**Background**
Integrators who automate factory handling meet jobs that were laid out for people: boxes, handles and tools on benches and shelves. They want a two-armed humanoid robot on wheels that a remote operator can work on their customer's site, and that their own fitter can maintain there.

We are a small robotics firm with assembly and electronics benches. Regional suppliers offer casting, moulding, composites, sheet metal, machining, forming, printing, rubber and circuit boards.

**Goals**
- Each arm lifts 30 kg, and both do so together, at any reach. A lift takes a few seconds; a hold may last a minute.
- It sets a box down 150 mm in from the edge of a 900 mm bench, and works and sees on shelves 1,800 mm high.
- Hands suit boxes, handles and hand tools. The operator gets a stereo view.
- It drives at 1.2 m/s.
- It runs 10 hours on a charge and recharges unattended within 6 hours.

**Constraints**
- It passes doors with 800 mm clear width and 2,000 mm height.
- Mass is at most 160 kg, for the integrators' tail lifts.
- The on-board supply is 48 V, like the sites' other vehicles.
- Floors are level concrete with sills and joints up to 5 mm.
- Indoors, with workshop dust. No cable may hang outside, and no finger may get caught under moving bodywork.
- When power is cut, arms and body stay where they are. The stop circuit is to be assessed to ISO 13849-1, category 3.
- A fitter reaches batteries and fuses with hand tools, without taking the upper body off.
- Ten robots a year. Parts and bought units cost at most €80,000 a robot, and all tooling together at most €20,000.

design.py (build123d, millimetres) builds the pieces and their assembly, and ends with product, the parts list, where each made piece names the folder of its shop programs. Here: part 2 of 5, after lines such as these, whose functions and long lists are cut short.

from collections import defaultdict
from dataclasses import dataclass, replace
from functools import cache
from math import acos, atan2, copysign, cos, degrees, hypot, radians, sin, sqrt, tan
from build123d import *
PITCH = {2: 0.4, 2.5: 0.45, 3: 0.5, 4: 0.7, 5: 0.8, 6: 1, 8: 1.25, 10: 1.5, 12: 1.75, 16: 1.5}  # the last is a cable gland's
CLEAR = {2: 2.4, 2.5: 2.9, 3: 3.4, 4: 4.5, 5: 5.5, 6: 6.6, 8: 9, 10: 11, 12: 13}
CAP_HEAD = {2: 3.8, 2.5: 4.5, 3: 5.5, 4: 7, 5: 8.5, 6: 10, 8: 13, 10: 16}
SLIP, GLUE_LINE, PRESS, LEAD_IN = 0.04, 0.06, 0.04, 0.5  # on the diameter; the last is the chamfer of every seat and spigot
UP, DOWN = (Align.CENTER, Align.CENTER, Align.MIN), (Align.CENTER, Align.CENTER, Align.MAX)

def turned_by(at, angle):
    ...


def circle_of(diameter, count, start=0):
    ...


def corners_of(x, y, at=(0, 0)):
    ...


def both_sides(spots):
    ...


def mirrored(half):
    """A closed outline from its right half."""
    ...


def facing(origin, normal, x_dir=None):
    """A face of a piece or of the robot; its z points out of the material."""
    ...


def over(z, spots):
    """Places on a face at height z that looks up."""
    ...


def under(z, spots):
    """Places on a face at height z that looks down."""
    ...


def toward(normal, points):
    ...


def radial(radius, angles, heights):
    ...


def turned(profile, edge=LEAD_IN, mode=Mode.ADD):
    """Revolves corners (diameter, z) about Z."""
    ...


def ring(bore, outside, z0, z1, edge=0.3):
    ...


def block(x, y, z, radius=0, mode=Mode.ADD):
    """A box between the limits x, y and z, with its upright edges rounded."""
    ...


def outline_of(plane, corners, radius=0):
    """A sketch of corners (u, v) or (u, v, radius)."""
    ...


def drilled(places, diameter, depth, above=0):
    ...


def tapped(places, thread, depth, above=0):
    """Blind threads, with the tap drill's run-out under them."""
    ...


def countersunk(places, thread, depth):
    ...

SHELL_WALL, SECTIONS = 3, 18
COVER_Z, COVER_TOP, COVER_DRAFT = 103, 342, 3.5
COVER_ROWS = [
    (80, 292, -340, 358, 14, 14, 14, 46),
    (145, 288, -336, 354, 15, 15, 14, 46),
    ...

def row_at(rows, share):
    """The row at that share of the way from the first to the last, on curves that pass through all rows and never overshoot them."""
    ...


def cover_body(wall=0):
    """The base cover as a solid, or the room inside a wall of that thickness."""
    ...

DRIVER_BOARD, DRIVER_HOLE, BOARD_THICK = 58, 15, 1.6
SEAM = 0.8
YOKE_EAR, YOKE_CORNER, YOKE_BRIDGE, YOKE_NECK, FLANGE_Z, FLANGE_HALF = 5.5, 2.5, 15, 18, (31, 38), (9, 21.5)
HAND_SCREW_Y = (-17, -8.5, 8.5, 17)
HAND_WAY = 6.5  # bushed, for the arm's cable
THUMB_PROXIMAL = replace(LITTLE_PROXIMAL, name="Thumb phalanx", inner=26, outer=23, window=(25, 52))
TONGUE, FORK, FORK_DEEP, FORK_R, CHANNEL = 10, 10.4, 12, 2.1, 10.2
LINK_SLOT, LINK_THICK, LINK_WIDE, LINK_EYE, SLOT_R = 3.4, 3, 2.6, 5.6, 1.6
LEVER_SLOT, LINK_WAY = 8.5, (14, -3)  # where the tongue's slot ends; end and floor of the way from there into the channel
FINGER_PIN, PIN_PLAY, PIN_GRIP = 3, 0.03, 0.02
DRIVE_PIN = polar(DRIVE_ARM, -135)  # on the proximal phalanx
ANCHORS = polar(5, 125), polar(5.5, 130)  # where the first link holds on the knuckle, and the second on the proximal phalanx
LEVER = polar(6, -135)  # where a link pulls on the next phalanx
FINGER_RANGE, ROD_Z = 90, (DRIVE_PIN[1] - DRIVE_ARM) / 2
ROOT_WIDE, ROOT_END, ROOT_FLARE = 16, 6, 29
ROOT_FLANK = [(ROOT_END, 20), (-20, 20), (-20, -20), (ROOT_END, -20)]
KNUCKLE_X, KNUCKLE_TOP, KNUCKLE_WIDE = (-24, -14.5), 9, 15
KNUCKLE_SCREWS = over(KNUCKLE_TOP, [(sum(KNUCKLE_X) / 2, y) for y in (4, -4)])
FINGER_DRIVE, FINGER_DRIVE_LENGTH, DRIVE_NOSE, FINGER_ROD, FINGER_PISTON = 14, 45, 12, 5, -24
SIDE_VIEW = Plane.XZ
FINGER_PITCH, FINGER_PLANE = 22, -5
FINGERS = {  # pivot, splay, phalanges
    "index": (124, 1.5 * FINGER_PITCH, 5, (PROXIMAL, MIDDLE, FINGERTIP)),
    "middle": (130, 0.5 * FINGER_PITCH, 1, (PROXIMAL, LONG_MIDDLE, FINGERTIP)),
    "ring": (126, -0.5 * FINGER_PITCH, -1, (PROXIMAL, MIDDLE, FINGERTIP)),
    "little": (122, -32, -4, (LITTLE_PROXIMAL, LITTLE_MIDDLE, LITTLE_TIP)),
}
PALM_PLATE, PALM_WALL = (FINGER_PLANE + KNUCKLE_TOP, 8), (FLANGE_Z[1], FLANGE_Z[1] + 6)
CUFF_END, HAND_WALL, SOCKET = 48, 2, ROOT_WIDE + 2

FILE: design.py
# x, half width, depth to the back and to the palm's side, squareness, depth of the flutes between the fingers
CUFF_ROWS = [(11, 34, 34, 34, 2), (20, 34, 34, 35.5, 2), (30, 34, 33, 37, 2.1), (40, 34.5, 31.5, 37, 2.4), (CUFF_END, 36, 31, 36, 2.8)]
PALM_ROWS = [(CUFF_END + SEAM, 37.5, 31.5, 35.5, 3, 0), (57, 41.5, 33, 34, 3.1, 0), (70, 44, 33.5, 28.5, 3.2, 0), (86, 45.5, 33, 20, 3.4, 0.015), (102, 46, 30.5, 14, 3.8, 0.05), (126, 46, 27, 11.5, 4.4, 0.1)]
CUFF_SPOTS, PALM_SPOTS, PALM_SEAT = (26, -26), [(64, -20), (103, 0)], PALM_PLATE[1] + 2
HAND_STANDOFF, BACK_SPOTS, HAND_BOARD_SPOTS = 28, [(92, 20.2), (92, -20.2)], [(57, 0), (87, 0)]
HAND_BOARD, HAND_BOARD_AT, HAND_BOARD_Z = (40, 32), (72, 0), PALM_PLATE[0] - HAND_STANDOFF
BACK_SEAT = HAND_BOARD_Z - 5
HAND_FEED, HAND_PLUG_X, HAND_PLUG_Y = (-16.4, 7.8), (-8.5, 0, 8.5), 12.5
SWING_X, SWING_Y, SWING_Z, SWING_SPOTS, SERVO = (29, 55), 6, 22, [(50, 5), (50, -5)], 21
HORN, HORN_TOP, HORN_FLOOR, THUMB_LEAD = 14, 4, 4, (66, 0)  # the horn is a hexagon
THUMB = facing((82, 65, 0), (1, 0, 0), (0, 1, 0)).location  # its pivot, along the hand and out from the swing axis
THENAR_X, THENAR_HALF, THENAR_ROOM = 74, 12.3, 99.5  # the ball of the thumb: its middle, and the end of its room in the palm
# out from the swing axis, half thickness, length toward the wrist and toward the fingers, squareness
THENAR_ROWS = [(-12, 2, 17, 12, 2.3), (-10, 7, 24, 18.5, 2.3), (-6, 10.6, 28, 22.5, 2.3), (1, THENAR_HALF, 29, 24.5, 2.3), (16, THENAR_HALF, 27, 24.5, 2.3),
               (30, THENAR_HALF, 21, 22.5, 2.8), (44, THENAR_HALF, 16, 20, 3.6), (72, THENAR_HALF, 13, 19.6, 3.6)]


def across(points, half=15):
    """Places for pins through a finger, at points (x, z)."""
    return toward((0, 1, 0), [(x, half, z) for x, z in points])


def proximal_profile(p):
    """Corners (x, radius) of the turned outside, from the outer end."""
    return [(p.length + p.outer / 2, p.outer / 2), (p.length - p.outer / 2, p.outer / 2), (ROOT_END + 6, p.inner / 2), (2, p.inner / 2), (-7, ROOT_FLARE / 2), (-14, ROOT_FLARE / 2)]


def middle_profile(p):
    return [(p.length + p.outer / 2, p.outer / 2), (p.length - p.outer / 2, p.outer / 2), (FORK_DEEP, p.inner / 2), (-12, p.inner / 2)]


def tip_profile(p):
    return [(p.length, 0), (p.length, p.outer / 2, p.outer / 2), (p.length - p.inner, p.inner / 2, 4 * p.inner), (-12, p.inner / 2)]


def root_outline(p):
    """What is left of a proximal phalanx, seen from the side: a round shoulder, and the lever for the drive."""
    return [(90, 20), (20, p.inner / 2 + 1.5), (-8.5, p.inner / 2 - 1.5, 8), (-13.3, -12.5, 3.2), (0, -12.5), (20, -20), (90, -20)]


def tongue_outline(p):
    """The same of a middle or last phalanx: an eye and a lever, under the pin that anchors the next link."""
    return [(90, 40), (p.inner / 2, 40), (p.inner / 2, 1, SLOT_R), (3.7, 1, SLOT_R), (2.1, 3.7, 3.5), (-1.5, 3.7, 3.5), (-10.3, -5.1, 2), (-6, -9.5, 4), (24, -17), (90, -17)]


def tongue_flank(p):
    """The room for the fork's cheek."""
    return [(p.inner / 2, 20), (-20, 20), (-20, -p.inner / 2), (p.inner / 2, -p.inner / 2, p.inner / 2)]


def nail_outline(p):
    start = p.length - 0.9 * p.inner
    return [(start, -20), (start, 0.8 - p.inner / 2, SLOT_R), (p.length + 3, -0.28 * p.outer), (p.length + 3, -20)]


def window_ends(p):
    return [turned_by(ANCHORS[0], -bend) for bend in p.window]


def tongue_frame(p):
    return Rot(0, p.crook, 0)


def flanks(corners, wide, frame=Location()):
    for side in (1, -1):
        extrude(frame * outline_of(SIDE_VIEW.offset(side * wide / 2), corners), 10, dir=(0, -side, 0), mode=Mode.SUBTRACT)


def slit(x, wide, radius, floor=-20):
    block(x, (-wide / 2, wide / 2), (floor, 20), radius, Mode.SUBTRACT)


def outer_fork(p):
    """Its cheeks are round about the next phalanx's pivot."""
    slit((p.length - FORK_DEEP, p.length + 20), FORK, FORK_R)
    with BuildSketch(SIDE_VIEW) as beyond:
        with Locations((p.length, 0)):
            Rectangle(20, 30, align=(Align.MIN, Align.CENTER))
            Circle(p.outer / 2 - 0.5, mode=Mode.SUBTRACT)
    extrude(beyond.sketch, 15, both=True, mode=Mode.SUBTRACT)
    drilled(across([(p.length, 0)]), FINGER_PIN - PIN_GRIP, 30)


def tongue(p):
    frame = tongue_frame(p)
    extrude(frame * outline_of(SIDE_VIEW, tongue_outline(p)), 15, both=True, mode=Mode.INTERSECT)
    flanks(tongue_flank(p), TONGUE, frame)
    slit((-20, LEVER_SLOT), LINK_SLOT, SLOT_R)
    drilled([frame * at for at in across([(0, 0)])], FINGER_PIN + PIN_PLAY, 30)
    drilled([frame * at for at in across([LEVER])], FINGER_PIN - PIN_GRIP, 30)


@cache
def make_proximal_phalanx(p):
    outside = proximal_profile(p)
    with BuildPart() as phalanx:
        revolve(outline_of(SIDE_VIEW, [*outside, (outside[-1][0], CHANNEL / 2), (outside[0][0], CHANNEL / 2)]), Axis.X)
        extrude(outline_of(SIDE_VIEW, root_outline(p)), 15, both=True, mode=Mode.INTERSECT)
        flanks(ROOT_FLANK, ROOT_WIDE)
        slit((-20, FORK_DEEP), FORK, FORK_R)
        outer_fork(p)
        drilled(across([(0, 0), DRIVE_PIN]), FINGER_PIN - PIN_GRIP, 30)
        with BuildSketch(SIDE_VIEW) as window:
            first, last = map(Vector, window_ends(p))
            SlotCenterPoint((first + last) / 2, last, CLEAR[FINGER_PIN])
        extrude(window.sketch, 15, both=True, mode=Mode.SUBTRACT)
        if p is not THUMB_PROXIMAL:
            drilled(across([(p.length + ANCHORS[1][0], ANCHORS[1][1])]), FINGER_PIN - PIN_GRIP, 30)
    return phalanx.part


@cache
def make_middle_phalanx(p):
    outside = middle_profile(p)
    with BuildPart() as phalanx:
        revolve(outline_of(SIDE_VIEW, [*outside, (outside[-1][0], 0), (FORK_DEEP - 0.3 * CHANNEL, 0), (FORK_DEEP, CHANNEL / 2), (outside[0][0], CHANNEL / 2)]), Axis.X)
        tongue(p)
        slit((-20, LINK_WAY[0]), LINK_SLOT, SLOT_R, LINK_WAY[1])
        outer_fork(p)
    return phalanx.part


@cache
def make_fingertip(p):
    outside = tip_profile(p)
    with BuildPart() as tip:
        revolve(outline_of(SIDE_VIEW, [*outside, (outside[-1][0], 0)]), Axis.X)
        tongue(p)
        extrude(outline_of(SIDE_VIEW, nail_outline(p)), 15, both=True, mode=Mode.SUBTRACT)
    return tip.part


def link_length(p, k):
    """Of the link in the first (k = 0) or second phalanx."""
    return hypot(p.length + LEVER[0] - ANCHORS[k][0], LEVER[1] - ANCHORS[k][1])


@cache
def make_link(p, k):
    length = link_length(p, k)
    with BuildPart() as link:
        with BuildSketch() as bone:
            SlotCenterPoint((length / 2, 0), (length, 0), LINK_WIDE)
            with Locations((0, 0), (length, 0)):
                Circle(LINK_EYE / 2)
        extrude(bone.sketch, LINK_THICK)
        drilled(over(LINK_THICK, [(0, 0), (length, 0)]), FINGER_PIN + PIN_PLAY, LINK_THICK)
    return link.part


def round_backed(x0, x1, wide, top, mode=Mode.ADD):
    """A block along a finger, whose back is round about the drive's rod."""
    with BuildSketch(Plane.YZ.offset(x0)) as section:
        with Locations((0, ROD_Z)):
            Circle(wide / 2)
            Rectangle(wide, top - ROD_Z, align=(Align.CENTER, Align.MIN))
    return extrude(section.sketch, x1 - x0, mode=mode)


@cache
def make_knuckle():
    with BuildPart() as knuckle:
        round_backed(*KNUCKLE_X, KNUCKLE_WIDE, KNUCKLE_TOP)
        side = [(KNUCKLE_X[1], -0.8), (-6, -0.8, 3), (-2, -3.7, 3), (3.7, -3.7, 3.6), (3.7, 2, 3), (-2.5, KNUCKLE_TOP, 3), (KNUCKLE_X[1], KNUCKLE_TOP)]
        extrude(outline_of(SIDE_VIEW, side), TONGUE / 2, both=True)
        slit((-9.5, 10), LINK_SLOT, SLOT_R, -5)
        drilled(across([(0, 0)]), FINGER_PIN + PIN_PLAY, 30)
        drilled(across([ANCHORS[0]]), FINGER_PIN - PIN_GRIP, 30)
        drilled(toward((-1, 0, 0), [(KNUCKLE_X[0], 0, ROD_Z)]), DRIVE_NOSE, KNUCKLE_X[1] - KNUCKLE_X[0])
        tapped(KNUCKLE_SCREWS, 3, 6.9)
    return knuckle.part


@cache
def make_finger_drive():
    """Its z runs along the finger from the knuckle's back, where its M12 x 1 nose screws in. The knuckle's seat keeps it from turning."""
    half, top, end = FINGER_DRIVE / 2, KNUCKLE_TOP - ROD_Z - 0.3, FINGER_PISTON + 3 - 2 * DRIVE_PIN[0]
    with BuildPart() as case:
        extrude(outline_of(Plane.XY, [(-half, half, half - 0.5), (-half, -half, half - 0.5), (top, -half, 3), (top, half, 3)]), -FINGER_DRIVE_LENGTH)
        Cylinder(DRIVE_NOSE / 2, 7, align=UP)
        turned([(0, 7), (FINGER_ROD + 0.06, 7), (FINGER_ROD + 0.06, end), (8.06, end), (8.06, FINGER_PISTON), (0, FINGER_PISTON)], 0, Mode.SUBTRACT)
    return case.part


@cache
def make_finger_rod():
    """Drawn fully in. Its head passes through the knuckle's thread; the slot in it takes the drive pin."""
    eye = DRIVE_PIN[0] - KNUCKLE_X[0]
    with BuildPart() as rod:
        turned([(0, FINGER_PISTON), (8, FINGER_PISTON), (8, FINGER_PISTON + 3), (FINGER_ROD, FINGER_PISTON + 3), (FINGER_ROD, eye - 2), (0, eye - 2)], 0)
        ring(0, TONGUE, eye - 3.5, eye + 3.5, 1)
        with BuildSketch(Plane.XZ) as slot:
            with Locations((0, eye)):
                SlotOverall(FINGER_PIN + 4.2, FINGER_PIN + 0.04)
        extrude(slot.sketch, TONGUE, both=True, mode=Mode.SUBTRACT)
    return rod.part


def finger_base(name, hand):
    x, y, splay, _ = FINGERS[name]
    return Pos(x, hand * y, FINGER_PLANE) * Rot(0, 0, hand * splay)


def knuckle_line(reach):
    """The palm's front edge, so far before the fingers' pivots, from the little finger's side to the thumb's."""
    return [tuple((finger_base(name, 1) * Pos(-reach, y, 0)).position)[:2] for name in reversed(FINGERS) for y in (-8.5, 8.5)]


def servo_screws(hand):
    return under(PALM_PLATE[0], [(x, hand * SWING_Y + y) for x, y in SWING_SPOTS])


def palm_frame(hand):
    flip = lambda spots: [(x, hand * y, *rest) for x, y, *rest in spots]
    rear = [(90, 37), (62, 27), (PALM_WALL[0], 27)]
    extrude(outline_of(Plane.XY.offset(PALM_PLATE[0]), flip([*knuckle_line(-KNUCKLE_X[1]), *rear, *[(x, -y) for x, y in reversed(rear)]])), PALM_PLATE[1] - PALM_PLATE[0], dir=(0, 0, 1))
    block(PALM_WALL, (-29, 29), (-FLANGE_HALF[0], PALM_PLATE[1]))
    countersunk([finger_base(name, hand) * at * Pos(0, 0, 4) for name in FINGERS for at in KNUCKLE_SCREWS], 3, 4)
    countersunk(servo_screws(hand), 3, 4)
    drilled(over(PALM_PLATE[1], flip(PALM_SPOTS)), 3, 4)
    drilled(over(PALM_PLATE[1], [*HAND_BOARD_SPOTS, *BACK_SPOTS]), 2.5, 4)
    drilled(over(PALM_PLATE[1], [THUMB_LEAD]), HAND_WAY, 4)
    drilled(toward((-1, 0, 0), [(PALM_WALL[0], y, 0) for y in HAND_SCREW_Y]), CLEAR[4], 6)
    drilled(toward((-1, 0, 0), [(PALM_WALL[0], 0, 0)]), HAND_WAY, 6)
    drilled(toward((-1, 0, 0), [(PALM_WALL[0], y, -2) for y in CUFF_SPOTS]), 2.4, 6)


@cache
def make_left_palm_frame():
    with BuildPart() as frame:
        palm_frame(1)
    return frame.part


@cache
def make_right_palm_frame():
    with BuildPart() as frame:
        palm_frame(-1)
    return frame.part


def skin_section(plane, count, half, below, above, square, flutes=0):
    """A superellipse through so many points. Between the fingers it loses that share of its depth."""
    points = []
    for c, s in circle_of(2, count):
        size = (abs(c) ** square + abs(s) ** square) ** (-1 / square)
        u, v = half * c * size, (above if s > 0 else below) * s * size
        points.append((u, v * (1 - flutes * cos(radians(180 * min(abs(u) / FINGER_PITCH, 1.5))) ** 2)))
    with BuildSketch(plane) as section:
        with BuildLine():
            add(Edge.make_spline(points, periodic=True, parameters=list(range(count + 1))))
        make_face()
    return section.sketch


@cache
def palm_body(reach, wall=0):
    """The palm as a solid that ends so far before the fingers' pivots, or the room inside its back."""
    edge = knuckle_line(reach + wall)
    with BuildPart() as body:
        loft([skin_section(Plane.YZ.offset(x), 48, half - wall, back - wall, *rest) for x, half, back, *rest in PALM_ROWS])
        extrude(outline_of(Plane.XY, [(edge[0][0], -60), *edge, (edge[-1][0], 60), (150, 60), (150, -60)]), 40, both=True, mode=Mode.SUBTRACT)
    return body.part


@cache
def make_left_palm():
    """Its heel rises to the cuff and hides the thumb's servo; the ball of the thumb lies in a hollow before it."""
    room, crease = THENAR_HALF + 0.5, [(THENAR_ROOM, -2), (THENAR_ROOM - 1.2, -2), (84.8, -50), (86, -50)]
    with BuildPart() as groove:
        extrude(outline_of(Plane.XY.offset(PALM_SEAT), crease), 20)
        add(Pos(0, 0, -0.8) * palm_body(11.5), mode=Mode.SUBTRACT)
    with BuildPart() as palm:
        add(palm_body(11.5))
        split(bisect_by=Plane.XY.offset(PALM_PLATE[1]), keep=Keep.TOP)
        add(groove.part, mode=Mode.SUBTRACT)
        face = Plane.YZ.offset(SWING_X[1]).shift_origin((SWING_X[1], SWING_Y, SWING_Z))
        extrude(outline_of(face, [(-room, 30), (-room, -room, room), (60, -room), (60, 30)]), THENAR_ROOM - SWING_X[1], mode=Mode.SUBTRACT)
        extrude(outline_of(face, mirrored([(SERVO / 2 + 0.5, -20), (SERVO / 2 + 0.5, SERVO / 2 + 0.5, SERVO / 2)])), 10, both=True, mode=Mode.SUBTRACT)
        drilled(under(PALM_PLATE[1], [THUMB_LEAD]), HAND_WAY + 3, 12)
        countersunk(over(PALM_SEAT, PALM_SPOTS), 3, 2)
        drilled(over(PALM_SEAT + 0.6, PALM_SPOTS), 8, 0, above=30)
    return palm.part


@cache
def make_left_hand_back():
    """A fluted shell, whose thick front wall has an arch for each finger."""
    with BuildPart() as room:
        add(palm_body(12, HAND_WALL))
        drilled(over(HAND_BOARD_Z, BACK_SPOTS), 8, 12)
    with BuildPart() as shell:
        add(palm_body(7))
        add(room.part, mode=Mode.SUBTRACT)
        split(bisect_by=Plane.XY.offset(PALM_PLATE[1] - 0.3), keep=Keep.BOTTOM)
        socket = round_backed(-16, 6, SOCKET, 20, Mode.PRIVATE)
        add([finger_base(name, 1) * socket for name in FINGERS], mode=Mode.SUBTRACT)
        countersunk(under(BACK_SEAT, BACK_SPOTS), 2.5, 5)
        drilled(under(BACK_SEAT, BACK_SPOTS), 6.8, 0, above=6)
    return shell.part


@cache
def make_right_palm():
    return mirror(make_left_palm(), Plane.XZ)


@cache
def make_right_hand_back():
    return mirror(make_left_hand_back(), Plane.XZ)


@cache
def make_cuff():
    """Round over the wrist's guard; toward the hand it takes the palm's section."""
    with BuildPart() as cuff:
        for wall, mode in ((0, Mode.ADD), (HAND_WALL, Mode.SUBTRACT)):
            loft([skin_section(Plane.YZ.offset(x), 24, *[size - wall for size in sizes], square) for x, *sizes, square in CUFF_ROWS], mode=mode)
        for y in CUFF_SPOTS:
            block((PALM_WALL[0] - 9, PALM_WALL[0]), sorted((y * 0.88, y * 1.27)), (-5.5, 1.5))
        drilled(toward((1, 0, 0), [(PALM_WALL[0], y, -2) for y in CUFF_SPOTS]), 1.8, 9)
    return cuff.part


@cache
def make_hand_board():
    with BuildPart() as board:
        block((-HAND_BOARD[0] / 2, HAND_BOARD[0] / 2), (-HAND_BOARD[1] / 2, HAND_BOARD[1] / 2), (0, BOARD_THICK), 2)
        drilled(over(BOARD_THICK, [(x - HAND_BOARD_AT[0], y) for x, y in HAND_BOARD_SPOTS]), 2.7, BOARD_THICK)
    return board.part


@cache
def make_hand_standoff():
    with BuildPart() as standoff:
        with BuildSketch() as hexagon:
            RegularPolygon(2, 6, major_radius=False)
        extrude(hexagon.sketch, HAND_STANDOFF)
        Cylinder(1.25, 4, align=DOWN)
        drilled(over(HAND_STANDOFF, [(0, 0)]), 2.5, 7)
    return standoff.part


@cache
def make_thumb_servo():
    with BuildPart() as servo:
        with Locations(facing((SWING_X[0], 0, SWING_Z), (1, 0, 0))):
            Cylinder(SERVO / 2, SWING_X[1] - SWING_X[0], align=UP)
        block((PALM_WALL[1] - 4, SWING_X[1] - 1), (-9, 9), (PALM_PLATE[1], SWING_Z))
        drilled(toward((1, 0, 0), [(SWING_X[1], 0, SWING_Z)]), 8.06, 8)
        drilled(under(PALM_PLATE[1], SWING_SPOTS), 3, 7)
    return servo.part


@cache
def make_thumb_horn():
    """The servo's output; its z runs along the hand from the servo's face."""
    with BuildPart() as horn:
        ring(0, 8, -8, 0.2, 0)
        with BuildSketch(Plane.XY.offset(HORN_TOP)) as hexagon:
            RegularPolygon(HORN / 2, 6, major_radius=False)
        extrude(hexagon.sketch, 0.2 - HORN_TOP)
        drilled(over(HORN_TOP, [(0, 0)]), 4, 9)
    return horn.part


HORN_SCREW = toward((1, 0, 0), [(SWING_X[1] + HORN_TOP + HORN_FLOOR, 0, 0)])
THUMB_SCREWS = [THUMB * at * Pos(0, 0, 2) for at in KNUCKLE_SCREWS]


@cache
def make_thumb_base():
    """The ball of the thumb, which encloses a knuckle and its drive. Its x is the swing axis; a right hand has it turned over."""
    cheek = ROOT_END - 0.5
    with BuildPart() as base:
        rows = [row_at(THENAR_ROWS, k / SECTIONS) for k in range(SECTIONS + 1)]
        loft([skin_section(facing((THENAR_X, y, 0), (0, 1, 0), (0, 0, 1)), 24, *sizes) for y, *sizes in rows])
        split(bisect_by=Plane.YZ.offset(SWING_X[1] + 0.5), keep=Keep.TOP)
        extrude(THUMB * outline_of(SIDE_VIEW, [(-13.6, 20), (-13.6, cheek, 3), (cheek, cheek, cheek), (cheek, -8, 10), (-8, -28), (20, -28), (20, 20)]), 20, both=True, mode=Mode.SUBTRACT)
        for start, wide, top in ((KNUCKLE_X[0] - FINGER_DRIVE_LENGTH - 0.5, FINGER_DRIVE + 0.6, KNUCKLE_TOP), (KNUCKLE_X[0] - 0.2, KNUCKLE_WIDE + 0.4, KNUCKLE_TOP), (-13.6, SOCKET + 1.4, 20)):
            add(THUMB * round_backed(start, 20, wide, top, Mode.PRIVATE), mode=Mode.SUBTRACT)
        with BuildSketch(facing((SWING_X[1], 0, 0), (1, 0, 0), (0, 0, 1))) as hexagon:
            RegularPolygon(HORN / 2 + 0.05, 6, major_radius=False)
        extrude(hexagon.sketch, HORN_TOP, mode=Mode.SUBTRACT)
        block((THUMB_LEAD[0] - 1.5, THUMB_LEAD[0] + 1.5), (-15, -4), (-9, 9), 0, Mode.SUBTRACT)
        countersunk(HORN_SCREW, 4, HORN_FLOOR)
        drilled(HORN_SCREW, 10.5, 0, above=6)
        drilled([at * Pos(0, 0, 20) for at in HORN_SCREW], 5, 0, above=20)  # for the driver
        countersunk(THUMB_SCREWS, 3, 2)
        drilled([at * Pos(0, 0, 0.6) for at in THUMB_SCREWS], 7.9, 0, above=6)
    return base.part


# ---------------------------------------------------------------- sizes: chassis
RIM_Z, DECK_Z = (73, 98), (98, 106)
RIM_OUTSIDE = [(160, -332, 3), (236, -361, 30), (332, -361, 38), (332, -232, 30), (310, -186, 30), (310, -60, 3), (302, -48, 3), (302, 10, 6), (311, 22, 6), (321, 58, 20), (321, 208, 6), (332, 216, 12), (332, 400, 38), (236, 400, 30), (170, 372, 30)]
RIM_INSIDE = [(180, -300, 6), (186, -326, 12), (285, -326, 40), (285, -212, 12), (255, -200, 6), (255, -68, 6), (266, -56, 6), (266, 36, 6), (311, 62, 6), (311, 188, 6), (284, 206, 6), (284, 348, 40), (180, 348, 12), (172, 322, 6)]
RIM_HOLES = both_sides([(307, -312), (303, 362)])  # for lashing eyes
DECK_OUTLINE = [(262, -329, 8), (280, -311, 8), (280, 64), (214, 64, 4), (214, 89, 4), (120, 89, 4), (120, 161, 4), (214, 161, 4), (214, 186, 4), (280, 186), (280, 346, 42)]
DECK_SPOTS = both_sides([(80, -315), (268, -180), (268, -130), (268, -80), (95, 335), (20, 335)])
CASTERS = [(228, -268, 0), (-228, -268, 180), (228, 290, 90), (-228, 290, 90)]  # place, and the way its wheel trails
CASTER_WHEEL, CASTER_WIDE, CASTER_TRAIL = 80, 30, 25
BUMPER_X, BUMPER_DEEP, BUMPER_Z = (8, 157), 14, (66, 93)
WHEEL, WHEEL_RIM, WHEEL_X, WHEEL_Y = 120, 96, (259, 309), 125
HOOD_X, HOOD_Y, HOOD_TOP, HOOD_EDGE, WHEEL_ROOM = (291, 324), (8, 204), 132, 9, 9
SKIRT_X, SKIRT_Z, SKIRT_ARCH = 302, (44, 56), (30, 80, 168, 188)  # it ends so high before and behind the wheel; the arch bares the hub: where it rises, levels, falls and ends
HOOD_NOSE = (312, HOOD_Y[0]), (HOOD_X[1], 54)
HOOD_SPOTS = [(313, WHEEL_Y + y) for y in (-72, 72)]
ARM_X, ARM_PIVOT, ARM_SWING, ARM_PIN = (223, 248), (-20, 135), 3, 12
WHEEL_DRIVE, DRIVE_FLANGE, DRIVE_SPOTS = 66, 96, circle_of(82, 6, 30)
CHEEK_THICK, CHEEK_LONG = 15, 50
SPRING_Y, SPRING_SEAT, SPRING_OUTSIDE, SPRING_WIRE, SPRING_COILS, SPRING_FITTED, SPRING_FREE = 240, 150, 25, 2.8, 11, 70, 95  # 270 N on each wheel; the casters carry the rest
POST = 14
BATTERY, BATTERY_PLAY = (184, 148, 161), 0.3
BATTERY_AT = (BATTERY[0] + CAP_HEAD[6]) / 2 + BATTERY_PLAY, 238
BATTERY_STOPS = [(k * 2 * BATTERY_AT[0], BATTERY_AT[1]) for k in (-1, 0, 1)]  # the packs stand between the heads of three screws
PAD, PAD_SQUEEZED = 4, 2.8
STRAP_X, STRAP_WIDE, SHEET, BEND_R, STRAP_FOOT = 57, 40, 2, 2, 22
STRAP_SPOTS = both_sides([(STRAP_X, BATTERY_AT[1] + side * (BATTERY[1] / 2 + 15)) for side in (1, -1)])
# name: middle, size, and the distance of its two screws
DECK_UNITS = {"Contactor": ([(150, -190), (150, -120)], (40, 44, 58), 56), "Fuse holder": ([(140, 30)], (44, 26, 34), 60), "Safety relay": ([(-150, -165)], (70, 96, 46), 86),
              "Logic fuse": ([(150, -35)], (32, 18, 24), 46), "Logic converter": ([(-140, 10)], (56, 110, 36), 70),
              "Charge fuse": ([(150, -70)], (32, 18, 24), 46), "Precharge unit": ([(222, -150)], (36, 50, 28), 50)}
POWER_BOARD, POWER_BOARD_SPOTS, POWER_BOARD_AT, STANDOFF = (100, 70), corners_of(90, 60), (0, -200), 8
POWER_PORTS = {"feed": (30, 26), "onward": (4, 26), "left": (41, 8), "right": (-41, 8), "lift": (-24, 26), "charger": (41, -14), "logic": (-36, 26)}
SIGNAL_PORTS = [(-11, 26), (-16, -28), (4, -28), (16, -28), (28, -28), (-28, -28)]
CHARGER, CHARGER_AT, CHARGER_SPOTS = (150, 150, 26), (0, -200), corners_of(130, 100, (0, -200))
SCANNERS, SCANNER, SCANNER_HIGH, SCANNER_GAUGE = [(128, -262), (-128, 270)], 56, 46, 40
DECK_WAY, DECK_WAYS = 12.5, {"scanner": SCANNERS[0], "charger": (CHARGER_AT[0] + 62, CHARGER_AT[1]), "underside": (-95, -262)}  # bushed holes for cables
SENSOR_Z, SENSOR_FACE, SENSOR, BRACKET_SPOTS = 209, -297, (90, 25, 25), both_sides([(20, -281)])
BLOCK_SPOTS = both_sides([(165, -316), (140, 335)])
# The cover's openings
BASE_WINDOW, ARCH_Y, ARCH_Z = (102, 27), (-112, 300), 129
LEDGE_X, LEDGE_Z, LEDGE_Y = 128, (148, 157), -339.5
PORT_AT, PORT, PORT_BACK = (-277, 238), (26, 10, 35), 244  # y, z; length, width, slant; x
WINDOW_Y, WINDOW_LEAN = -329, 14
BUTTON_AT, BUTTON_POD, BUTTON_Z = (150, 196), 44, 350
KEY_AT, PANEL_HOLE = (0, 185), 22.3
COLUMN, COLUMN_WALL, COLUMN_Z, COLUMN_GAP = 180, 4, (322, 1100), 1.5
COLUMN_HOLE, BUTTON_HOLE = COLUMN + 8, 30
COLLAR_X, COLLAR_Y, COLLAR_TOP = 112, (-138, 122), 357


@cache
def make_rim():
    with BuildPart() as rim:
        extrude(outline_of(Plane.XY.offset(RIM_Z[0]), mirrored(RIM_OUTSIDE)), RIM_Z[1] - RIM_Z[0])
        extrude(outline_of(Plane.XY.offset(RIM_Z[0]), mirrored(RIM_INSIDE)), RIM_Z[1] - RIM_Z[0], mode=Mode.SUBTRACT)
        drilled(over(RIM_Z[1], RIM_HOLES), 16, 25)
        tapped(over(RIM_Z[1], DECK_SPOTS), 8, 14)
        tapped(over(RIM_Z[1], both_sides(HOOD_SPOTS)), 4, 9)
        drilled(over(RIM_Z[1], BLOCK_SPOTS), CLEAR[5], 25)
    return rim.part


def unit_spots(name):
    middles, _, gauge = DECK_UNITS[name]
    return [(x + side * gauge / 2, y) for x, y in middles for side in (1, -1)]


def cheek_spots():
    return both_sides([(x, ARM_PIVOT[0] + y) for x in (ARM_X[0] - 0.2 - CHEEK_THICK / 2, ARM_X[1] + 0.2 + CHEEK_THICK / 2) for y in (-16, 16)])


def scanner_spots():
    return [(x + side * SCANNER_GAUGE / 2, y) for x, y in SCANNERS for side in (1, -1)]


def deck_holes():
    """Diameter: places. Whole numbers up to 8 are threads."""
    return {CLEAR[8]: [*DECK_SPOTS, *both_sides([(sum(ARM_X) / 2, SPRING_Y)])], CLEAR[12]: [c[:2] for c in CASTERS], CLEAR[6]: cheek_spots(), CLEAR[5]: [*BLOCK_SPOTS, *CHARGER_SPOTS],
            8: FOOT_SPOTS, 6: [*STRAP_SPOTS, *BATTERY_STOPS], 4: [*BRACKET_SPOTS, *[spot for name in DECK_UNITS for spot in unit_spots(name)]], 3: [(x + POWER_BOARD_AT[0], y + POWER_BOARD_AT[1]) for x, y in POWER_BOARD_SPOTS],
            DECK_WAY: list(DECK_WAYS.values())}


@cache
def make_deck():
    with BuildPart() as deck:
        extrude(outline_of(Plane.XY.offset(DECK_Z[0]), mirrored(DECK_OUTLINE)), DECK_Z[1] - DECK_Z[0])
        block((-45, 45), (-45, 45), DECK_Z, 12, Mode.SUBTRACT)
        for diameter, spots in deck_holes().items():
            drilled(over(DECK_Z[1], spots), diameter, 8)
        countersunk(over(DECK_Z[1] - LEAD_IN, scanner_spots()), 4, 8)
    return deck.part


@cache
def make_bumper():
    with BuildPart() as bumper:
        block((0, BUMPER_X[1] - BUMPER_X[0]), (-BUMPER_DEEP, 0), BUMPER_Z)
        chamfer(bumper.faces().sort_by(Axis.Y)[0].edges(), 3)
    return bumper.part


@cache
def make_caster_stem():
    with BuildPart() as stem:
        turned([(0, DECK_Z[1] + 14), (12, DECK_Z[1] + 14), (12, DECK_Z[0]), (48, DECK_Z[0]), (48, 93), (16, 93), (16, 88), (30, 88), (30, 85), (0, 85)])
    return stem.part


@cache
def make_caster_fork():
    half = CASTER_WIDE / 2 + 1
    with BuildPart() as fork:
        ring(16.1, 56, 88.1, 92.9)
        for side in (1, -1):
            leg = [(-20, 90), (20, 90), (CASTER_TRAIL + 11, 29, 9), (CASTER_TRAIL - 8, 29, 9)]
            extrude(outline_of(Plane.XZ.offset(side * half), leg), side * 2.5)
        with Locations(Pos(CASTER_TRAIL, 0, CASTER_WHEEL / 2) * Rot(90, 0, 0)):
            Cylinder(4, 2 * half + 11)
    return fork.part


@cache
def make_caster_wheel():
    half = CASTER_WIDE / 2
    with BuildPart() as wheel:
        side = [(8.1, half + 0.8), (20, half + 0.8), (22, 5), (58, 5), (60, half), (68, half)]
        turned([*side, *[(d, -z) for d, z in reversed(side)]], 0)
    return wheel.part


@cache
def make_caster_tyre():
    with BuildPart() as tyre:
        ring(68, CASTER_WHEEL, -CASTER_WIDE / 2, CASTER_WIDE / 2, 0)
        fillet(tyre.edges().filter_by(GeomType.CIRCLE).group_by(SortBy.RADIUS)[-1], 4)
    return tyre.part


# The wheel's pieces have z along its axle, outward, from the swing arm's outer face.
@cache
def make_wheel_drive():
    with BuildPart() as drive:
        turned([(0, -119), (WHEEL_DRIVE, -119), (WHEEL_DRIVE, 0), (DRIVE_FLANGE, 0), (DRIVE_FLANGE, 10), (70, 10), (70, 24), (80, 24), (80, 42), (0, 42)], 1)
        drilled(over(10, DRIVE_SPOTS), 6, 10)
    return drive.part


@cache
def make_wheel_hub():
    z0, z1 = (x - ARM_X[1] for x in WHEEL_X)
    with BuildPart() as hub:
        turned([(0, 42.2), (80.1, 42.2), (80.1, 23.8), (70.1, 23.8), (70.1, z0), (WHEEL_RIM, z0), (WHEEL_RIM, z1), (90, z1), (86, z1 - 5), (50, z1 - 5), (46, z1), (0, z1)])
    return hub.part


@cache
def make_wheel_tyre():
    with BuildPart() as tyre:
        ring(WHEEL_RIM, WHEEL, *(x - ARM_X[1] for x in WHEEL_X), 0)
        fillet(tyre.edges().filter_by(GeomType.CIRCLE).group_by(SortBy.RADIUS)[-1], 5)
    return tyre.part


@cache
def make_left_wheel_guard():
    """A hood over the wheel that wraps round the rim and reaches down beside the wheel as a skirt."""
    (front, rear), crown = HOOD_Y, RIM_Z[0] - 0.4
    arch = list(zip(SKIRT_ARCH, (SKIRT_Z[0], crown - 1.5, crown - 1.5, SKIRT_Z[1]), (8, 40, 20, 4)))
    side = [(rear, SKIRT_Z[1], 6), (rear, RIM_Z[1] + 8, 6), (WHEEL_Y + 38, HOOD_TOP, 50), (WHEEL_Y - 40, HOOD_TOP, 70), (front + 22, RIM_Z[1] + 4, 30), (front, RIM_Z[1] + 4, 4), (front, SKIRT_Z[0], 8), *arch]
    end = [(HOOD_X[0], RIM_Z[1]), (SKIRT_X, RIM_Z[1]), (SKIRT_X, 0), (HOOD_X[1], 0), (HOOD_X[1], HOOD_TOP - 2 * HOOD_EDGE), (HOOD_X[1] - HOOD_EDGE, HOOD_TOP), (HOOD_X[0], HOOD_TOP)]
    with BuildPart() as guard:
        extrude(outline_of(Plane.YZ.offset(HOOD_X[0]), side), HOOD_X[1] - HOOD_X[0])
        extrude(outline_of(Plane.XZ, end), -rear, mode=Mode.INTERSECT)
        extrude(outline_of(Plane.XY, [*HOOD_NOSE, (HOOD_X[1], front)]), HOOD_TOP, mode=Mode.SUBTRACT)
        extrude(Pos(0.3, 0, 0) * outline_of(Plane.XY.offset(crown), mirrored(RIM_OUTSIDE)), RIM_Z[1] - crown, mode=Mode.SUBTRACT)
        drilled(toward((-1, 0, 0), [(HOOD_X[0], WHEEL_Y, WHEEL / 2)]), WHEEL + 2 * WHEEL_ROOM, WHEEL_X[1] + 3 - HOOD_X[0])
        drilled(over(RIM_Z[1] + 3, HOOD_SPOTS), CLEAR[4], 3)
        drilled(over(RIM_Z[1] + 3, HOOD_SPOTS), 8, 0, above=40)
    return guard.part


@cache
def make_right_wheel_guard():
    return mirror(make_left_wheel_guard(), Plane.YZ)

def arm_underside(y):
    """At either end of its swing one end of the arm lies flat on the deck."""
    return ARM_PIVOT[1] - (ARM_PIVOT[1] - DECK_Z[1]) / cos(radians(ARM_SWING)) + abs(y - ARM_PIVOT[0]) * tan(radians(ARM_SWING))


@cache
def make_swing_arm():
    """Its x is the robot's y, and its y the robot's z."""
    y, thick = ARM_PIVOT[0], ARM_X[1] - ARM_X[0]
    front, rear, foot = WHEEL_Y - DRIVE_FLANGE / 2, WHEEL_Y + DRIVE_FLANGE / 2, (WHEEL - DRIVE_FLANGE) / 2
    low = lambda v: (v, arm_underside(v))
    with BuildPart() as arm:
        side = [low(y - 60), low(y - 25), (y - 18, 118, 8), (front, 118, 8), (front, foot, 46), (rear, foot, 46), (rear, 124, 8), (200, 124, 6), low(205), low(SPRING_Y + 18), (SPRING_Y + 18, SPRING_SEAT, 4), (y - 60, SPRING_SEAT, 10)]
        extrude(outline_of(Plane.XY.offset(-thick / 2), side), thick, dir=(0, 0, 1))
        axle = (WHEEL_Y, WHEEL / 2)
        drilled(over(thick / 2, [axle]), WHEEL_DRIVE + 0.1, thick)
        drilled(over(thick / 2, [(axle[0] + u, axle[1] + v) for u, v in DRIVE_SPOTS]), CLEAR[6], thick)
        drilled(over(thick / 2, [ARM_PIVOT]), ARM_PIN + 2, thick)
        drilled(toward((0, 1, 0), [(SPRING_Y, SPRING_SEAT, 0)]), POST + 4, 40)
    return arm.part


@cache
def make_arm_bush():
    with BuildPart() as bush:
        ring(ARM_PIN + 0.04, ARM_PIN + 2.02, -12.5, 12.5)
    return bush.part


@cache
def make_pivot_cheek():
    """Its y is up from the deck."""
    pin = ARM_PIVOT[1] - DECK_Z[1]
    with BuildPart() as cheek:
        extrude(outline_of(Plane.XY.offset(-CHEEK_THICK / 2), mirrored([(CHEEK_LONG / 2, 0), (CHEEK_LONG / 2, pin + 14, 16)])), CHEEK_THICK)
        drilled(over(CHEEK_THICK / 2, [(0, pin)]), ARM_PIN - 0.02, CHEEK_THICK)
        tapped(toward((0, -1, 0), [(16, 0, 0), (-16, 0, 0)]), 6, 14)
    return cheek.part


POST_LENGTH = SPRING_SEAT + SPRING_FITTED - DECK_Z[1]
SPRING_CAP = 6


@cache
def make_spring_post():
    with BuildPart() as post:
        ring(0, POST, 0, POST_LENGTH, 0)
        tapped([*under(0, [(0, 0)]), *over(POST_LENGTH, [(0, 0)])], 8, 16)
    return post.part


@cache
def make_spring_cap():
    with BuildPart() as cap:
        ring(CLEAR[8], SPRING_OUTSIDE + 4, 0, SPRING_CAP, 0)
    return cap.part


@cache
def make_wheel_spring():
    with BuildPart() as spring:
        ring(SPRING_OUTSIDE - 2 * SPRING_WIRE, SPRING_OUTSIDE, 0, SPRING_FITTED, 0)
    return spring.part


def bent(plane, path, thick, wide, radius=BEND_R):
    """Sheet of that thickness, on the left of a path with square bends; it stands wide to both sides of the plane."""
    points = [Vector(p) for p in path]
    lefts = [Vector(-(b - a).Y, (b - a).X).normalized() for a, b in zip(points, points[1:])]
    turns = [0, *[a.cross(b).Z for a, b in zip(lefts, lefts[1:])], 0]
    shifts = [lefts[0], *[a + b for a, b in zip(lefts, lefts[1:])], lefts[-1]]
    near = [(p.X, p.Y, (radius + thick * (t > 0)) * bool(t)) for p, t in zip(points, turns)]
    far = [((p + s * thick).X, (p + s * thick).Y, (radius + thick * (t < 0)) * bool(t)) for p, s, t in zip(points, shifts, turns)]
    extrude(outline_of(plane, near + far[::-1]), wide / 2, both=True)


STRAP_HALF, STRAP_HIGH = BATTERY[1] / 2 + BATTERY_PLAY, BATTERY[2] + PAD_SQUEEZED
STRAP_PATH = [(-STRAP_HALF - STRAP_FOOT, 0), (-STRAP_HALF, 0), (-STRAP_HALF, STRAP_HIGH), (STRAP_HALF, STRAP_HIGH), (STRAP_HALF, 0), (STRAP_HALF + STRAP_FOOT, 0)]
BRACKET_PATH = [(0, SENSOR_Z - DECK_Z[1] + 14), (0, 0), (30, 0)]


@cache
def make_battery_strap():
    with BuildPart() as strap:
        bent(Plane.XZ, STRAP_PATH, SHEET, STRAP_WIDE)
        drilled(over(SHEET, both_sides([(BATTERY[1] / 2 + 15, 0)])), CLEAR[6], SHEET)
    return strap.part


@cache
def make_battery_pad():
    with BuildPart() as pad:
        block((6 - STRAP_HALF, STRAP_HALF - 6), (-STRAP_WIDE / 2, STRAP_WIDE / 2), (STRAP_HIGH - PAD, STRAP_HIGH))
    return pad.part


@cache
def make_sensor_bracket():
    """Its x runs to the robot's rear from the sensor's back."""
    with BuildPart() as bracket:
        bent(Plane.XZ, BRACKET_PATH, SHEET, 64)
        drilled(over(SHEET, [(y - SENSOR_FACE, x) for x, y in BRACKET_SPOTS]), CLEAR[4], SHEET)
        drilled(toward((1, 0, 0), [(SHEET, y, SENSOR_Z - DECK_Z[1]) for y in (22.5, -22.5)]), CLEAR[3], SHEET)
    return bracket.part


def cased(size, spots, thread, radius=3):
    """A bought unit in its case, standing on z = 0, with threads in its underside."""
    block((-size[0] / 2, size[0] / 2), (-size[1] / 2, size[1] / 2), (0, size[2]), radius)
    drilled(under(0, spots), thread, 2 * thread)


def footed(name):
    """A bought unit with two feet, and two terminals on top."""
    _, size, gauge = DECK_UNITS[name]
    block((-size[0] / 2, size[0] / 2), (-size[1] / 2, size[1] / 2), (0, size[2]), 5)
    block((-gauge / 2 - 6, gauge / 2 + 6), (-8, 8), (0, 4), 4)
    drilled(over(4, both_sides([(gauge / 2, 0)])), CLEAR[4], 4)
    with Locations(*over(size[2], both_sides([(size[0] / 4, 0)]))):
        Cylinder(4, 6, align=UP)


@cache
def make_contactor():
    with BuildPart() as unit:
        footed("Contactor")
    return unit.part


@cache
def make_fuse_holder():
    with BuildPart() as unit:
        footed("Fuse holder")
    return unit.part


@cache
def make_logic_fuse():
    with BuildPart() as unit:
        footed("Logic fuse")
    return unit.part


@cache
def make_charge_fuse():
    with BuildPart() as unit:
        footed("Charge fuse")
    return unit.part


@cache
def make_precharge_unit():
    with BuildPart() as unit:
        footed("Precharge unit")
    return unit.part


@cache
def make_safety_relay():
    with BuildPart() as unit:
        footed("Safety relay")
    return unit.part


@cache
def make_logic_converter():
    with BuildPart() as unit:
        footed("Logic converter")
    return unit.part


@cache
def make_battery():
    with BuildPart() as pack:
        block((-BATTERY[0] / 2, BATTERY[0] / 2), (-BATTERY[1] / 2, BATTERY[1] / 2), (0, BATTERY[2]), 6)
        fillet(pack.edges().group_by(Axis.Z)[-1], 4)
        for x in (-1, 1):
            block((x * 8 - 6, x * 8 + 6), (-BATTERY[1] / 2 - 8, -BATTERY[1] / 2), (120, 140))
    return pack.part


@cache
def make_charge_receiver():
    with BuildPart() as unit:
        cased(CHARGER, [(x - CHARGER_AT[0], y - CHARGER_AT[1]) for x, y in CHARGER_SPOTS], 5, 12)
    return unit.part


@cache
def make_scanner():
    with BuildPart() as scanner:
        turned([(0, 0), (SCANNER, 0), (SCANNER, 28), (SCANNER - 12, 30), (SCANNER - 16, SCANNER_HIGH), (0, SCANNER_HIGH)])
        drilled(under(0, both_sides([(SCANNER_GAUGE / 2, 0)])), 4, 10)
    return scanner.part


def depth_camera(size, gauge, thread):
    with BuildSketch() as front:
        SlotOverall(*size[:2])
    extrude(front.sketch, size[2])
    drilled(under(0, both_sides([(gauge / 2, 0)])), thread, 2 * thread)


@cache
def make_base_sensor():
    with BuildPart() as sensor:
        depth_camera(SENSOR, 45, 3)
    return sensor.part


def hexagon_standoff(thread, length):
    with BuildSketch() as hexagon:
        RegularPolygon(CAP_HEAD[thread] / 2, 6, major_radius=False)
    extrude(hexagon.sketch, length)
    Cylinder(thread / 2, thread + 2, align=DOWN)
    drilled(over(length, [(0, 0)]), thread, 2 * thread)


@cache
def make_standoff():
    with BuildPart() as standoff:
        hexagon_standoff(3, STANDOFF)
    return standoff.part


@cache
def make_power_board():
    with BuildPart() as board:
        block((-POWER_BOARD[0] / 2, POWER_BOARD[0] / 2), (-POWER_BOARD[1] / 2, POWER_BOARD[1] / 2), (0, BOARD_THICK), 3)
        drilled(over(BOARD_THICK, POWER_BOARD_SPOTS), 3.2, BOARD_THICK)
    return board.part


@cache
def ledged_body(wall=0):
    """The cover's body with the raised panel low on its front."""
    def panel(y, spread):
        top = LEDGE_Z[0] + spread - wall * 0.2
        leaning = Plane((0, y - LEDGE_Z[0] * tan(radians(COVER_DRAFT)), 0), (1, 0, 0), (0, -1, tan(radians(COVER_DRAFT))))
        return outline_of(leaning, mirrored([(LEDGE_X + spread * 1.4 - wall * 0.2, COVER_ROWS[0][0]), (LEDGE_X - 12 + spread * 1.4 - wall * 0.2, top)]))

    with BuildPart() as body:
        add(cover_body(wall))
        loft([panel(LEDGE_Y + wall, 0), panel(LEDGE_Y + wall + 6, 2 * (LEDGE_Z[1] - LEDGE_Z[0]) * 0.75)], ruled=True)
    return body.part


def window_sketch():
    with BuildSketch(Plane.XZ.offset(320)) as window:
        with Locations((0, SENSOR_Z)):
            RectangleRounded(*BASE_WINDOW, 4.5)
    return window.sketch


def port_sketch(play=0):
    with BuildSketch(Plane.YZ.offset(-300)) as port:
        with Locations(PORT_AT):
            SlotOverall(PORT[0] - play, PORT[1] - play, rotation=PORT[2])
    return port.sketch


ARCH = [(ARCH_Y[0] - 18, COVER_Z - 24), (ARCH_Y[0], ARCH_Z, 8), (ARCH_Y[1] - 25, ARCH_Z, 30), (ARCH_Y[1] + 27, COVER_Z - 24)]


@cache
def make_base_cover():
    half = COLUMN_HOLE / 2
    with BuildPart() as cover:
        add(ledged_body())
        add(ledged_body(SHELL_WALL), mode=Mode.SUBTRACT)
        split(bisect_by=Plane.XY.offset(COVER_Z), keep=Keep.TOP)
        block((-half, half), (-half, half), (COVER_TOP - 10, COVER_TOP + 1), 6, Mode.SUBTRACT)
        drilled(over(COVER_TOP + 1, [BUTTON_AT]), BUTTON_HOLE, 30)
        drilled(over(COVER_TOP + 1, [KEY_AT]), PANEL_HOLE, 30)
        extrude(window_sketch(), 30, mode=Mode.SUBTRACT)
        extrude(port_sketch(), 90, mode=Mode.SUBTRACT)
        extrude(outline_of(Plane.YZ, ARCH), 320, both=True, mode=Mode.SUBTRACT)
    return cover.part


@cache
def make_base_window():
    with BuildPart() as window:
        block((0.1 - BASE_WINDOW[0] / 2, BASE_WINDOW[0] / 2 - 0.1), (0.1 - BASE_WINDOW[1] / 2, BASE_WINDOW[1] / 2 - 0.1), (-SHELL_WALL / 2, SHELL_WALL / 2), 4.5)
    return window.part


@cache
def make_status_lens():
    """Its face is flush with the cover; its flat back takes the lamp."""
    with BuildPart() as lens:
        extrude(port_sketch(0.2), 300 - PORT_BACK)
        add(cover_body(), mode=Mode.INTERSECT)
    return lens.part


@cache
def make_status_lamp():
    with BuildPart() as lamp:
        ring(0, 8, 0, 6, 0.3)
    return lamp.part


COLLAR_BORE, COLLAR_SKIN = COLUMN / 2 + COLUMN_GAP, 1.5


def collar_body(drop=0):
    foot = outline_of(Plane.XY.offset(COVER_TOP - drop), mirrored([(COLLAR_X, COLLAR_Y[0]), (COLLAR_X, COLLAR_Y[1])]), 8)
    top = outline_of(Plane.XY.offset(COLLAR_TOP - drop), mirrored([(COLLAR_BORE + 3, -COLLAR_BORE - 3), (COLLAR_BORE + 3, COLLAR_BORE + 3)]), 7)
    with BuildPart() as body:
        loft([foot, top], ruled=True)
    return body.part


@cache
def make_column_collar():
    with BuildPart() as collar:
        add(collar_body())
        add(collar_body(COLLAR_SKIN), mode=Mode.SUBTRACT)
        block((-COLLAR_BORE, COLLAR_BORE), (-COLLAR_BORE, COLLAR_BORE), (COVER_TOP, COLLAR_TOP), 4, Mode.SUBTRACT)
    return collar.part


@cache
def make_button_pod():
    with BuildPart() as pod:
        with Locations(Pos(*BUTTON_AT, BUTTON_Z - 3)):
            Cylinder(BUTTON_POD / 2, 25, align=DOWN)
        add(cover_body(), mode=Mode.SUBTRACT)
        drilled(over(BUTTON_Z, [BUTTON_AT]), PANEL_HOLE, 30)
        drilled(over(COVER_TOP, [BUTTON_AT]), BUTTON_HOLE, 30)
    return pod.part


@cache
def make_stop_button():
    with BuildPart() as button:
        turned([(0, 5), (34, 4), (38, 2.5), (38, 0), (22, 0), (22, -44), (0, -44)])
    return button.part


@cache
def make_key_switch():
    with BuildPart() as switch:
        turned([(0, 4), (26, 4), (29, 2), (29, 0), (22, 0), (22, -40), (0, -40)])
        block((-4, 4), (-1, 1), (0, 4), 0, Mode.SUBTRACT)
    return switch.part


@cache
def make_button_nut():
    with BuildPart() as nut:
        ring(22, 28, -6, 0)
    return nut.part


def cover_block(spot):
    x, y = spot
    out = 1 if y > 0 else -1
    block((x - 22, x + 22), sorted((y - out * 12, y + out * 30)), (DECK_Z[1], DECK_Z[1] + 26))
    add(cover_body(SHELL_WALL), mode=Mode.INTERSECT)
    drilled(under(DECK_Z[1], [spot]), 6, 14)


@cache
def make_front_block():
    with BuildPart() as part:
        cover_block((0, BLOCK_SPOTS[0][1]))
    return part.part


@cache
def make_rear_block():
    with BuildPart() as part:
        cover_block((0, BLOCK_SPOTS[-1][1]))
    return part.part


# ---------------------------------------------------------------- sizes: lift, all inside the column
LIFT = (-5, 300)
FOOT, FOOT_Z, FOOT_SPOTS = (190, 260), (DECK_Z[1], DECK_Z[1] + 15), [*corners_of(160, 230), *corners_of(56, 230)]
MAST, MAST_WALL, MAST_Z, MAST_CAP = 120, 6, (FOOT_Z[1], 1012), 10
RAIL, RAIL_X, RAIL_Z, RAIL_HOLES = 15, 42, (375, 1005), range(390, 1005, 60)
CARRIAGE, CARRIAGE_Z, CARRIAGE_GAUGE = (34, 28, 60), (425, 665), 26
RAIL_Y = COLUMN / 2 - COLUMN_WALL - CARRIAGE[1]
MAST_Y = RAIL_Y - MAST / 2
STOP_BAR, STOP_Z = (62, 14, 12), (CARRIAGE_Z[0] - CARRIAGE[2] / 2 + LIFT[0] - 7, CARRIAGE_Z[1] + CARRIAGE[2] / 2 + LIFT[1] + 7)
LIFT_SCREW, LIFT_LEAD, LIFT_SCREW_END, NUT_SPOTS = 16, 5, 665, circle_of(38, 4, 45)
HEAD_Z, HEAD_PLUG, HEAD_TOP, HEAD_SCREW_Z = (1072, 1130), COLUMN - 2 * COLUMN_WALL - 0.4, (150, 124), 1087
THRUST_SPOTS, MOTOR_SPOTS, LIFT_MOTOR = circle_of(62, 3, 90), circle_of(70, 4, 45), (60, 132)
SHAFT_FLAT = 0.5  # under each set screw
COUPLING_Z, SET_SCREWS = HEAD_Z[0] + 26, radial(15 - SHAFT_FLAT, [-90], (6, 21))
LIFT_PILOT, TUBE_CORNER, THRUST_SEAT = 50, 4, HEAD_Z[1] - 16
MAST_FRONT, GLAND_Z, CAP_WAY_X, HEAD_GLAND_X = MAST_Y - MAST / 2, 175, 40, 52  # the coiled cable is gripped at both ends, and slides in the cap
SHROUD_GAP, SHROUD_Z, SHROUD_SPOTS = 20, (FOOT_Z[1] + 10, COLUMN_Z[0] + LIFT[1] + 18), both_sides([(45, 150), (45, 290)])
SHROUD_HALF, SHROUD_MIDDLE = SHROUD_GAP - MAST_FRONT, sum(SHROUD_Z) / 2
SHROUD_PATH = [(SHROUD_HALF, RAIL_Y + SHROUD_GAP + SHEET), (SHROUD_HALF, -SHROUD_HALF), (-SHROUD_HALF, -SHROUD_HALF), (-SHROUD_HALF, RAIL_Y + SHROUD_GAP + SHEET)]


def carriage_screws():
    return toward((0, 1, 0), [(x + u, COLUMN / 2, z + v) for x in (RAIL_X, -RAIL_X) for z in CARRIAGE_Z for u, v in corners_of(CARRIAGE_GAUGE, CARRIAGE_GAUGE)])


def head_screws(half):
    return [Rot(0, 0, turn) * at for turn, spots in ((0, (-62, -22, 22, 62)), (180, (-62, -22, 22, 62)), (90, (-50, 50)), (270, (-50, 50))) for at in toward((0, 1, 0), [(x, half, HEAD_SCREW_Z) for x in spots])]


def rail_screws(y):
    return toward((0, 1, 0), [(x, y, z) for x in (RAIL_X, -RAIL_X) for z in RAIL_HOLES])


def shroud_places(out):
    return [at for way, y in ((-1, MAST_FRONT - out), (1, RAIL_Y + out)) for at in toward((0, way, 0), [(x, y, z) for x, z in SHROUD_SPOTS])]


def stop_screws(y):
    return toward((0, 1, 0), [(x, y, z) for x in (16, -16) for z in STOP_Z])


@cache
def make_mast():
    with BuildPart() as mast:
        block((-MAST / 2, MAST / 2), (MAST_FRONT, RAIL_Y), MAST_Z, TUBE_CORNER)
        block((MAST_WALL - MAST / 2, MAST / 2 - MAST_WALL), (MAST_FRONT + MAST_WALL, RAIL_Y - MAST_WALL), MAST_Z, 0, Mode.SUBTRACT)
        drilled(rail_screws(RAIL_Y), 4, MAST_WALL)
        drilled(stop_screws(RAIL_Y), 5, MAST_WALL)
        drilled(shroud_places(0), 4, MAST_WALL)
        drilled(toward((0, -1, 0), [(0, MAST_FRONT, GLAND_Z)]), 16, MAST_WALL)
    return mast.part


@cache
def make_mast_shroud():
    """Fills the collar's opening when the column has risen out of it. Its origin is at half its height."""
    with BuildPart() as shroud:
        bent(Plane.XY, SHROUD_PATH, SHEET, SHROUD_Z[1] - SHROUD_Z[0])
        for diameter, spots in ((CLEAR[4], SHROUD_SPOTS), (28, [(0, GLAND_Z)])):
            drilled(toward((0, -1, 0), [(x, -SHROUD_HALF - SHEET, z - SHROUD_MIDDLE) for x, z in spots]), diameter, SHEET)
    return shroud.part


@cache
def make_shroud_back():
    """Lies flat: its y is the robot's z. The lower carriages run in its slots, which the rails close from behind."""
    half, slot, low = SHROUD_HALF - 0.5, CARRIAGE[0] / 2 + 1.5, RAIL_Z[0] + 10
    with BuildPart() as back:
        extrude(outline_of(Plane.XY, mirrored([(half, SHROUD_Z[0]), (half, SHROUD_Z[1]), (RAIL_X + slot, SHROUD_Z[1]), (RAIL_X + slot, low), (RAIL_X - slot, low), (RAIL_X - slot, SHROUD_Z[1])]), 3), SHEET)
        drilled(over(SHEET, SHROUD_SPOTS), CLEAR[4], SHEET)
    return back.part


@cache
def make_shroud_standoff():
    with BuildPart() as standoff:
        hexagon_standoff(4, SHROUD_GAP)
    return standoff.part


@cache
def make_mast_foot():
    with BuildPart() as foot:
        block((-FOOT[0] / 2, FOOT[0] / 2), (-FOOT[1] / 2, FOOT[1] / 2), FOOT_Z, 12)
        block((-45, 45), (-45, 45), FOOT_Z, 12, Mode.SUBTRACT)
        drilled(over(FOOT_Z[1], FOOT_SPOTS), CLEAR[8], 15)
    return foot.part


@cache
def make_mast_cap():
    top, half = MAST_Z[1] + MAST_CAP, MAST / 2 - 3
    with BuildPart() as cap:
        block((-half, half), (MAST_Y - half, MAST_Y + half), (MAST_Z[1], top), 3)
        drilled(over(top, [(0, 0)]), 28.5, MAST_CAP)
        drilled(over(top, NUT_SPOTS), 5, MAST_CAP)
        drilled(over(top, [(CAP_WAY_X, 0)]), 14, MAST_CAP)
    return cap.part


@cache
def make_lift_stop():
    with BuildPart() as bar:
        block((-STOP_BAR[0] / 2, STOP_BAR[0] / 2), (-STOP_BAR[1] / 2, STOP_BAR[1] / 2), (0, STOP_BAR[2]), 2)
        drilled(over(STOP_BAR[2], both_sides([(16, 0)])), CLEAR[5], STOP_BAR[2])
    return bar.part


RAIL_SECTION = mirrored([(RAIL / 2, 0), (RAIL / 2, 5), (5.5, 7), (5.5, 9), (RAIL / 2, 11), (RAIL / 2, RAIL)])


@cache
def make_rail():
    with BuildPart() as rail:
        extrude(outline_of(Plane.XY.offset(RAIL_Z[0]), RAIL_SECTION), RAIL_Z[1] - RAIL_Z[0])
        holes = toward((0, 1, 0), [(0, 9.5, z) for z in RAIL_HOLES])
        drilled(holes, CLEAR[4], 10)
        drilled(holes, 7.5, 0, above=6)
    return rail.part


@cache
def make_carriage():
    with BuildPart() as carriage:
        block((-CARRIAGE[0] / 2, CARRIAGE[0] / 2), (4.3, CARRIAGE[1]), (-CARRIAGE[2] / 2, CARRIAGE[2] / 2))
        extrude(outline_of(Plane.XY, [(x + 0.03 * (1 if x > 0 else -1), y + 0.03 * (y == RAIL)) for x, y in RAIL_SECTION]), CARRIAGE[2], both=True, mode=Mode.SUBTRACT)
        drilled(toward((0, 1, 0), [(u, CARRIAGE[1], v) for u, v in corners_of(CARRIAGE_GAUGE, CARRIAGE_GAUGE)]), 4, 7)
    return carriage.part


@cache
def make_column():
    half, inner = COLUMN / 2, COLUMN / 2 - COLUMN_WALL
    with BuildPart() as column:
        block((-half, half), (-half, half), COLUMN_Z, TUBE_CORNER)
        block((-inner, inner), (-inner, inner), COLUMN_Z, 0, Mode.SUBTRACT)
        countersunk(carriage_screws(), 4, COLUMN_WALL)
        countersunk(head_screws(half), 5, COLUMN_WALL)
    return column.part


def frame_foot_screws(y):
    return [Rot(0, 0, turn) * at for turn in (0, 180) for at in toward((0, 1, 0), [(x, y, 1116) for x in (-60, -20, 20, 60)])]


@cache
def make_column_head():
    half = HEAD_PLUG / 2
    with BuildPart() as head:
        block((-half, half), (-half, half), (HEAD_Z[0], COLUMN_Z[1]), 10)
        block((-HEAD_TOP[0] / 2, HEAD_TOP[0] / 2), (-HEAD_TOP[1] / 2, HEAD_TOP[1] / 2), (COLUMN_Z[1], HEAD_Z[1]), 2)
        block((-67, -37), (-42, 42), HEAD_Z, 10, Mode.SUBTRACT)
        drilled(over(HEAD_Z[1], [(HEAD_GLAND_X, 0)]), 16 - PITCH[16], 60)
        tapped(over(HEAD_Z[1], [(HEAD_GLAND_X, 0)]), 16, 10)
        drilled(over(HEAD_Z[1], [(0, 0)]), 36, 60)
        drilled(over(HEAD_Z[1], [(0, 0)]), LIFT_PILOT, 4)
        tapped(over(HEAD_Z[1], MOTOR_SPOTS), 5, 11)
        drilled([Pos(0, 0, COUPLING_Z) * SET_SCREWS[1]], 8.5, 0, above=HEAD_TOP[1])
        drilled(over(THRUST_SEAT, THRUST_SPOTS), CLEAR[6], 50)
        drilled(over(THRUST_SEAT, THRUST_SPOTS), 10.5, 0, above=16)
        tapped(head_screws(half), 5, 14)
        tapped(frame_foot_screws(HEAD_TOP[1] / 2), 8, 16)
    return head.part


@cache
def make_ball_screw():
    z = HEAD_Z[0]
    with BuildPart() as screw:
        turned([(0, LIFT_SCREW_END), (LIFT_SCREW, LIFT_SCREW_END), (LIFT_SCREW, z - 12), (12, z - 12), (12, z + 26), (10, z + 26), (10, z + 38), (0, z + 38)])
        block((-5, 5), (-6, SHAFT_FLAT - 5), (z + 28, z + 38), 0, Mode.SUBTRACT)
    return screw.part


@cache
def make_ball_nut():
    with BuildPart() as nut:
        turned([(LIFT_SCREW + 0.1, -32), (28, -32), (28, 0), (48, 0), (48, 10), (LIFT_SCREW + 0.1, 10)])
        drilled(over(10, NUT_SPOTS), CLEAR[5], 10)
    return nut.part


@cache
def make_thrust_housing():
    with BuildPart() as housing:
        turned([(20.1, -10), (72, -10), (72, 0), (36 - SLIP, 0), (36 - SLIP, 17), (20.1, 17), (20.1, 14.05), (26.1, 14.05), (26.1, -6.05), (20.1, -6.05)])
        drilled(under(-10, THRUST_SPOTS), 6, 10)
    return housing.part


@cache
def make_thrust_collar():
    """The inner rings, with their lock nut on top."""
    with BuildPart() as collar:
        turned([(12, -12), (20, -12), (20, -6), (26, -6), (26, 14), (20, 14), (20, 25), (12, 25)])
    return collar.part


@cache
def make_coupling():
    with BuildPart() as coupling:
        turned([(10, 0), (30, 0), (30, 27), (14, 27), (14, 13), (10, 13)])
        drilled(SET_SCREWS, 4, 11, above=1)
    return coupling.part


@cache
def make_lift_motor():
    half = LIFT_MOTOR[0] / 2
    with BuildPart() as motor:
        block((-half, half), (-half, half), (0, 7), 4)
        extrude(outline_of(Plane.XY.offset(7), mirrored([(11, -half), (half, -11), (half, 11), (11, half)])), LIFT_MOTOR[1] - 7)
        ring(0, LIFT_PILOT - SLIP, -3, 0)
        turned([(0, 20), (18.1, 20), (18.1, 9.9), (14.1, 9.9), (14.1, -3), (0, -3)], 0, Mode.SUBTRACT)
        drilled(over(7, MOTOR_SPOTS), CLEAR[5], 7)
    return motor.part
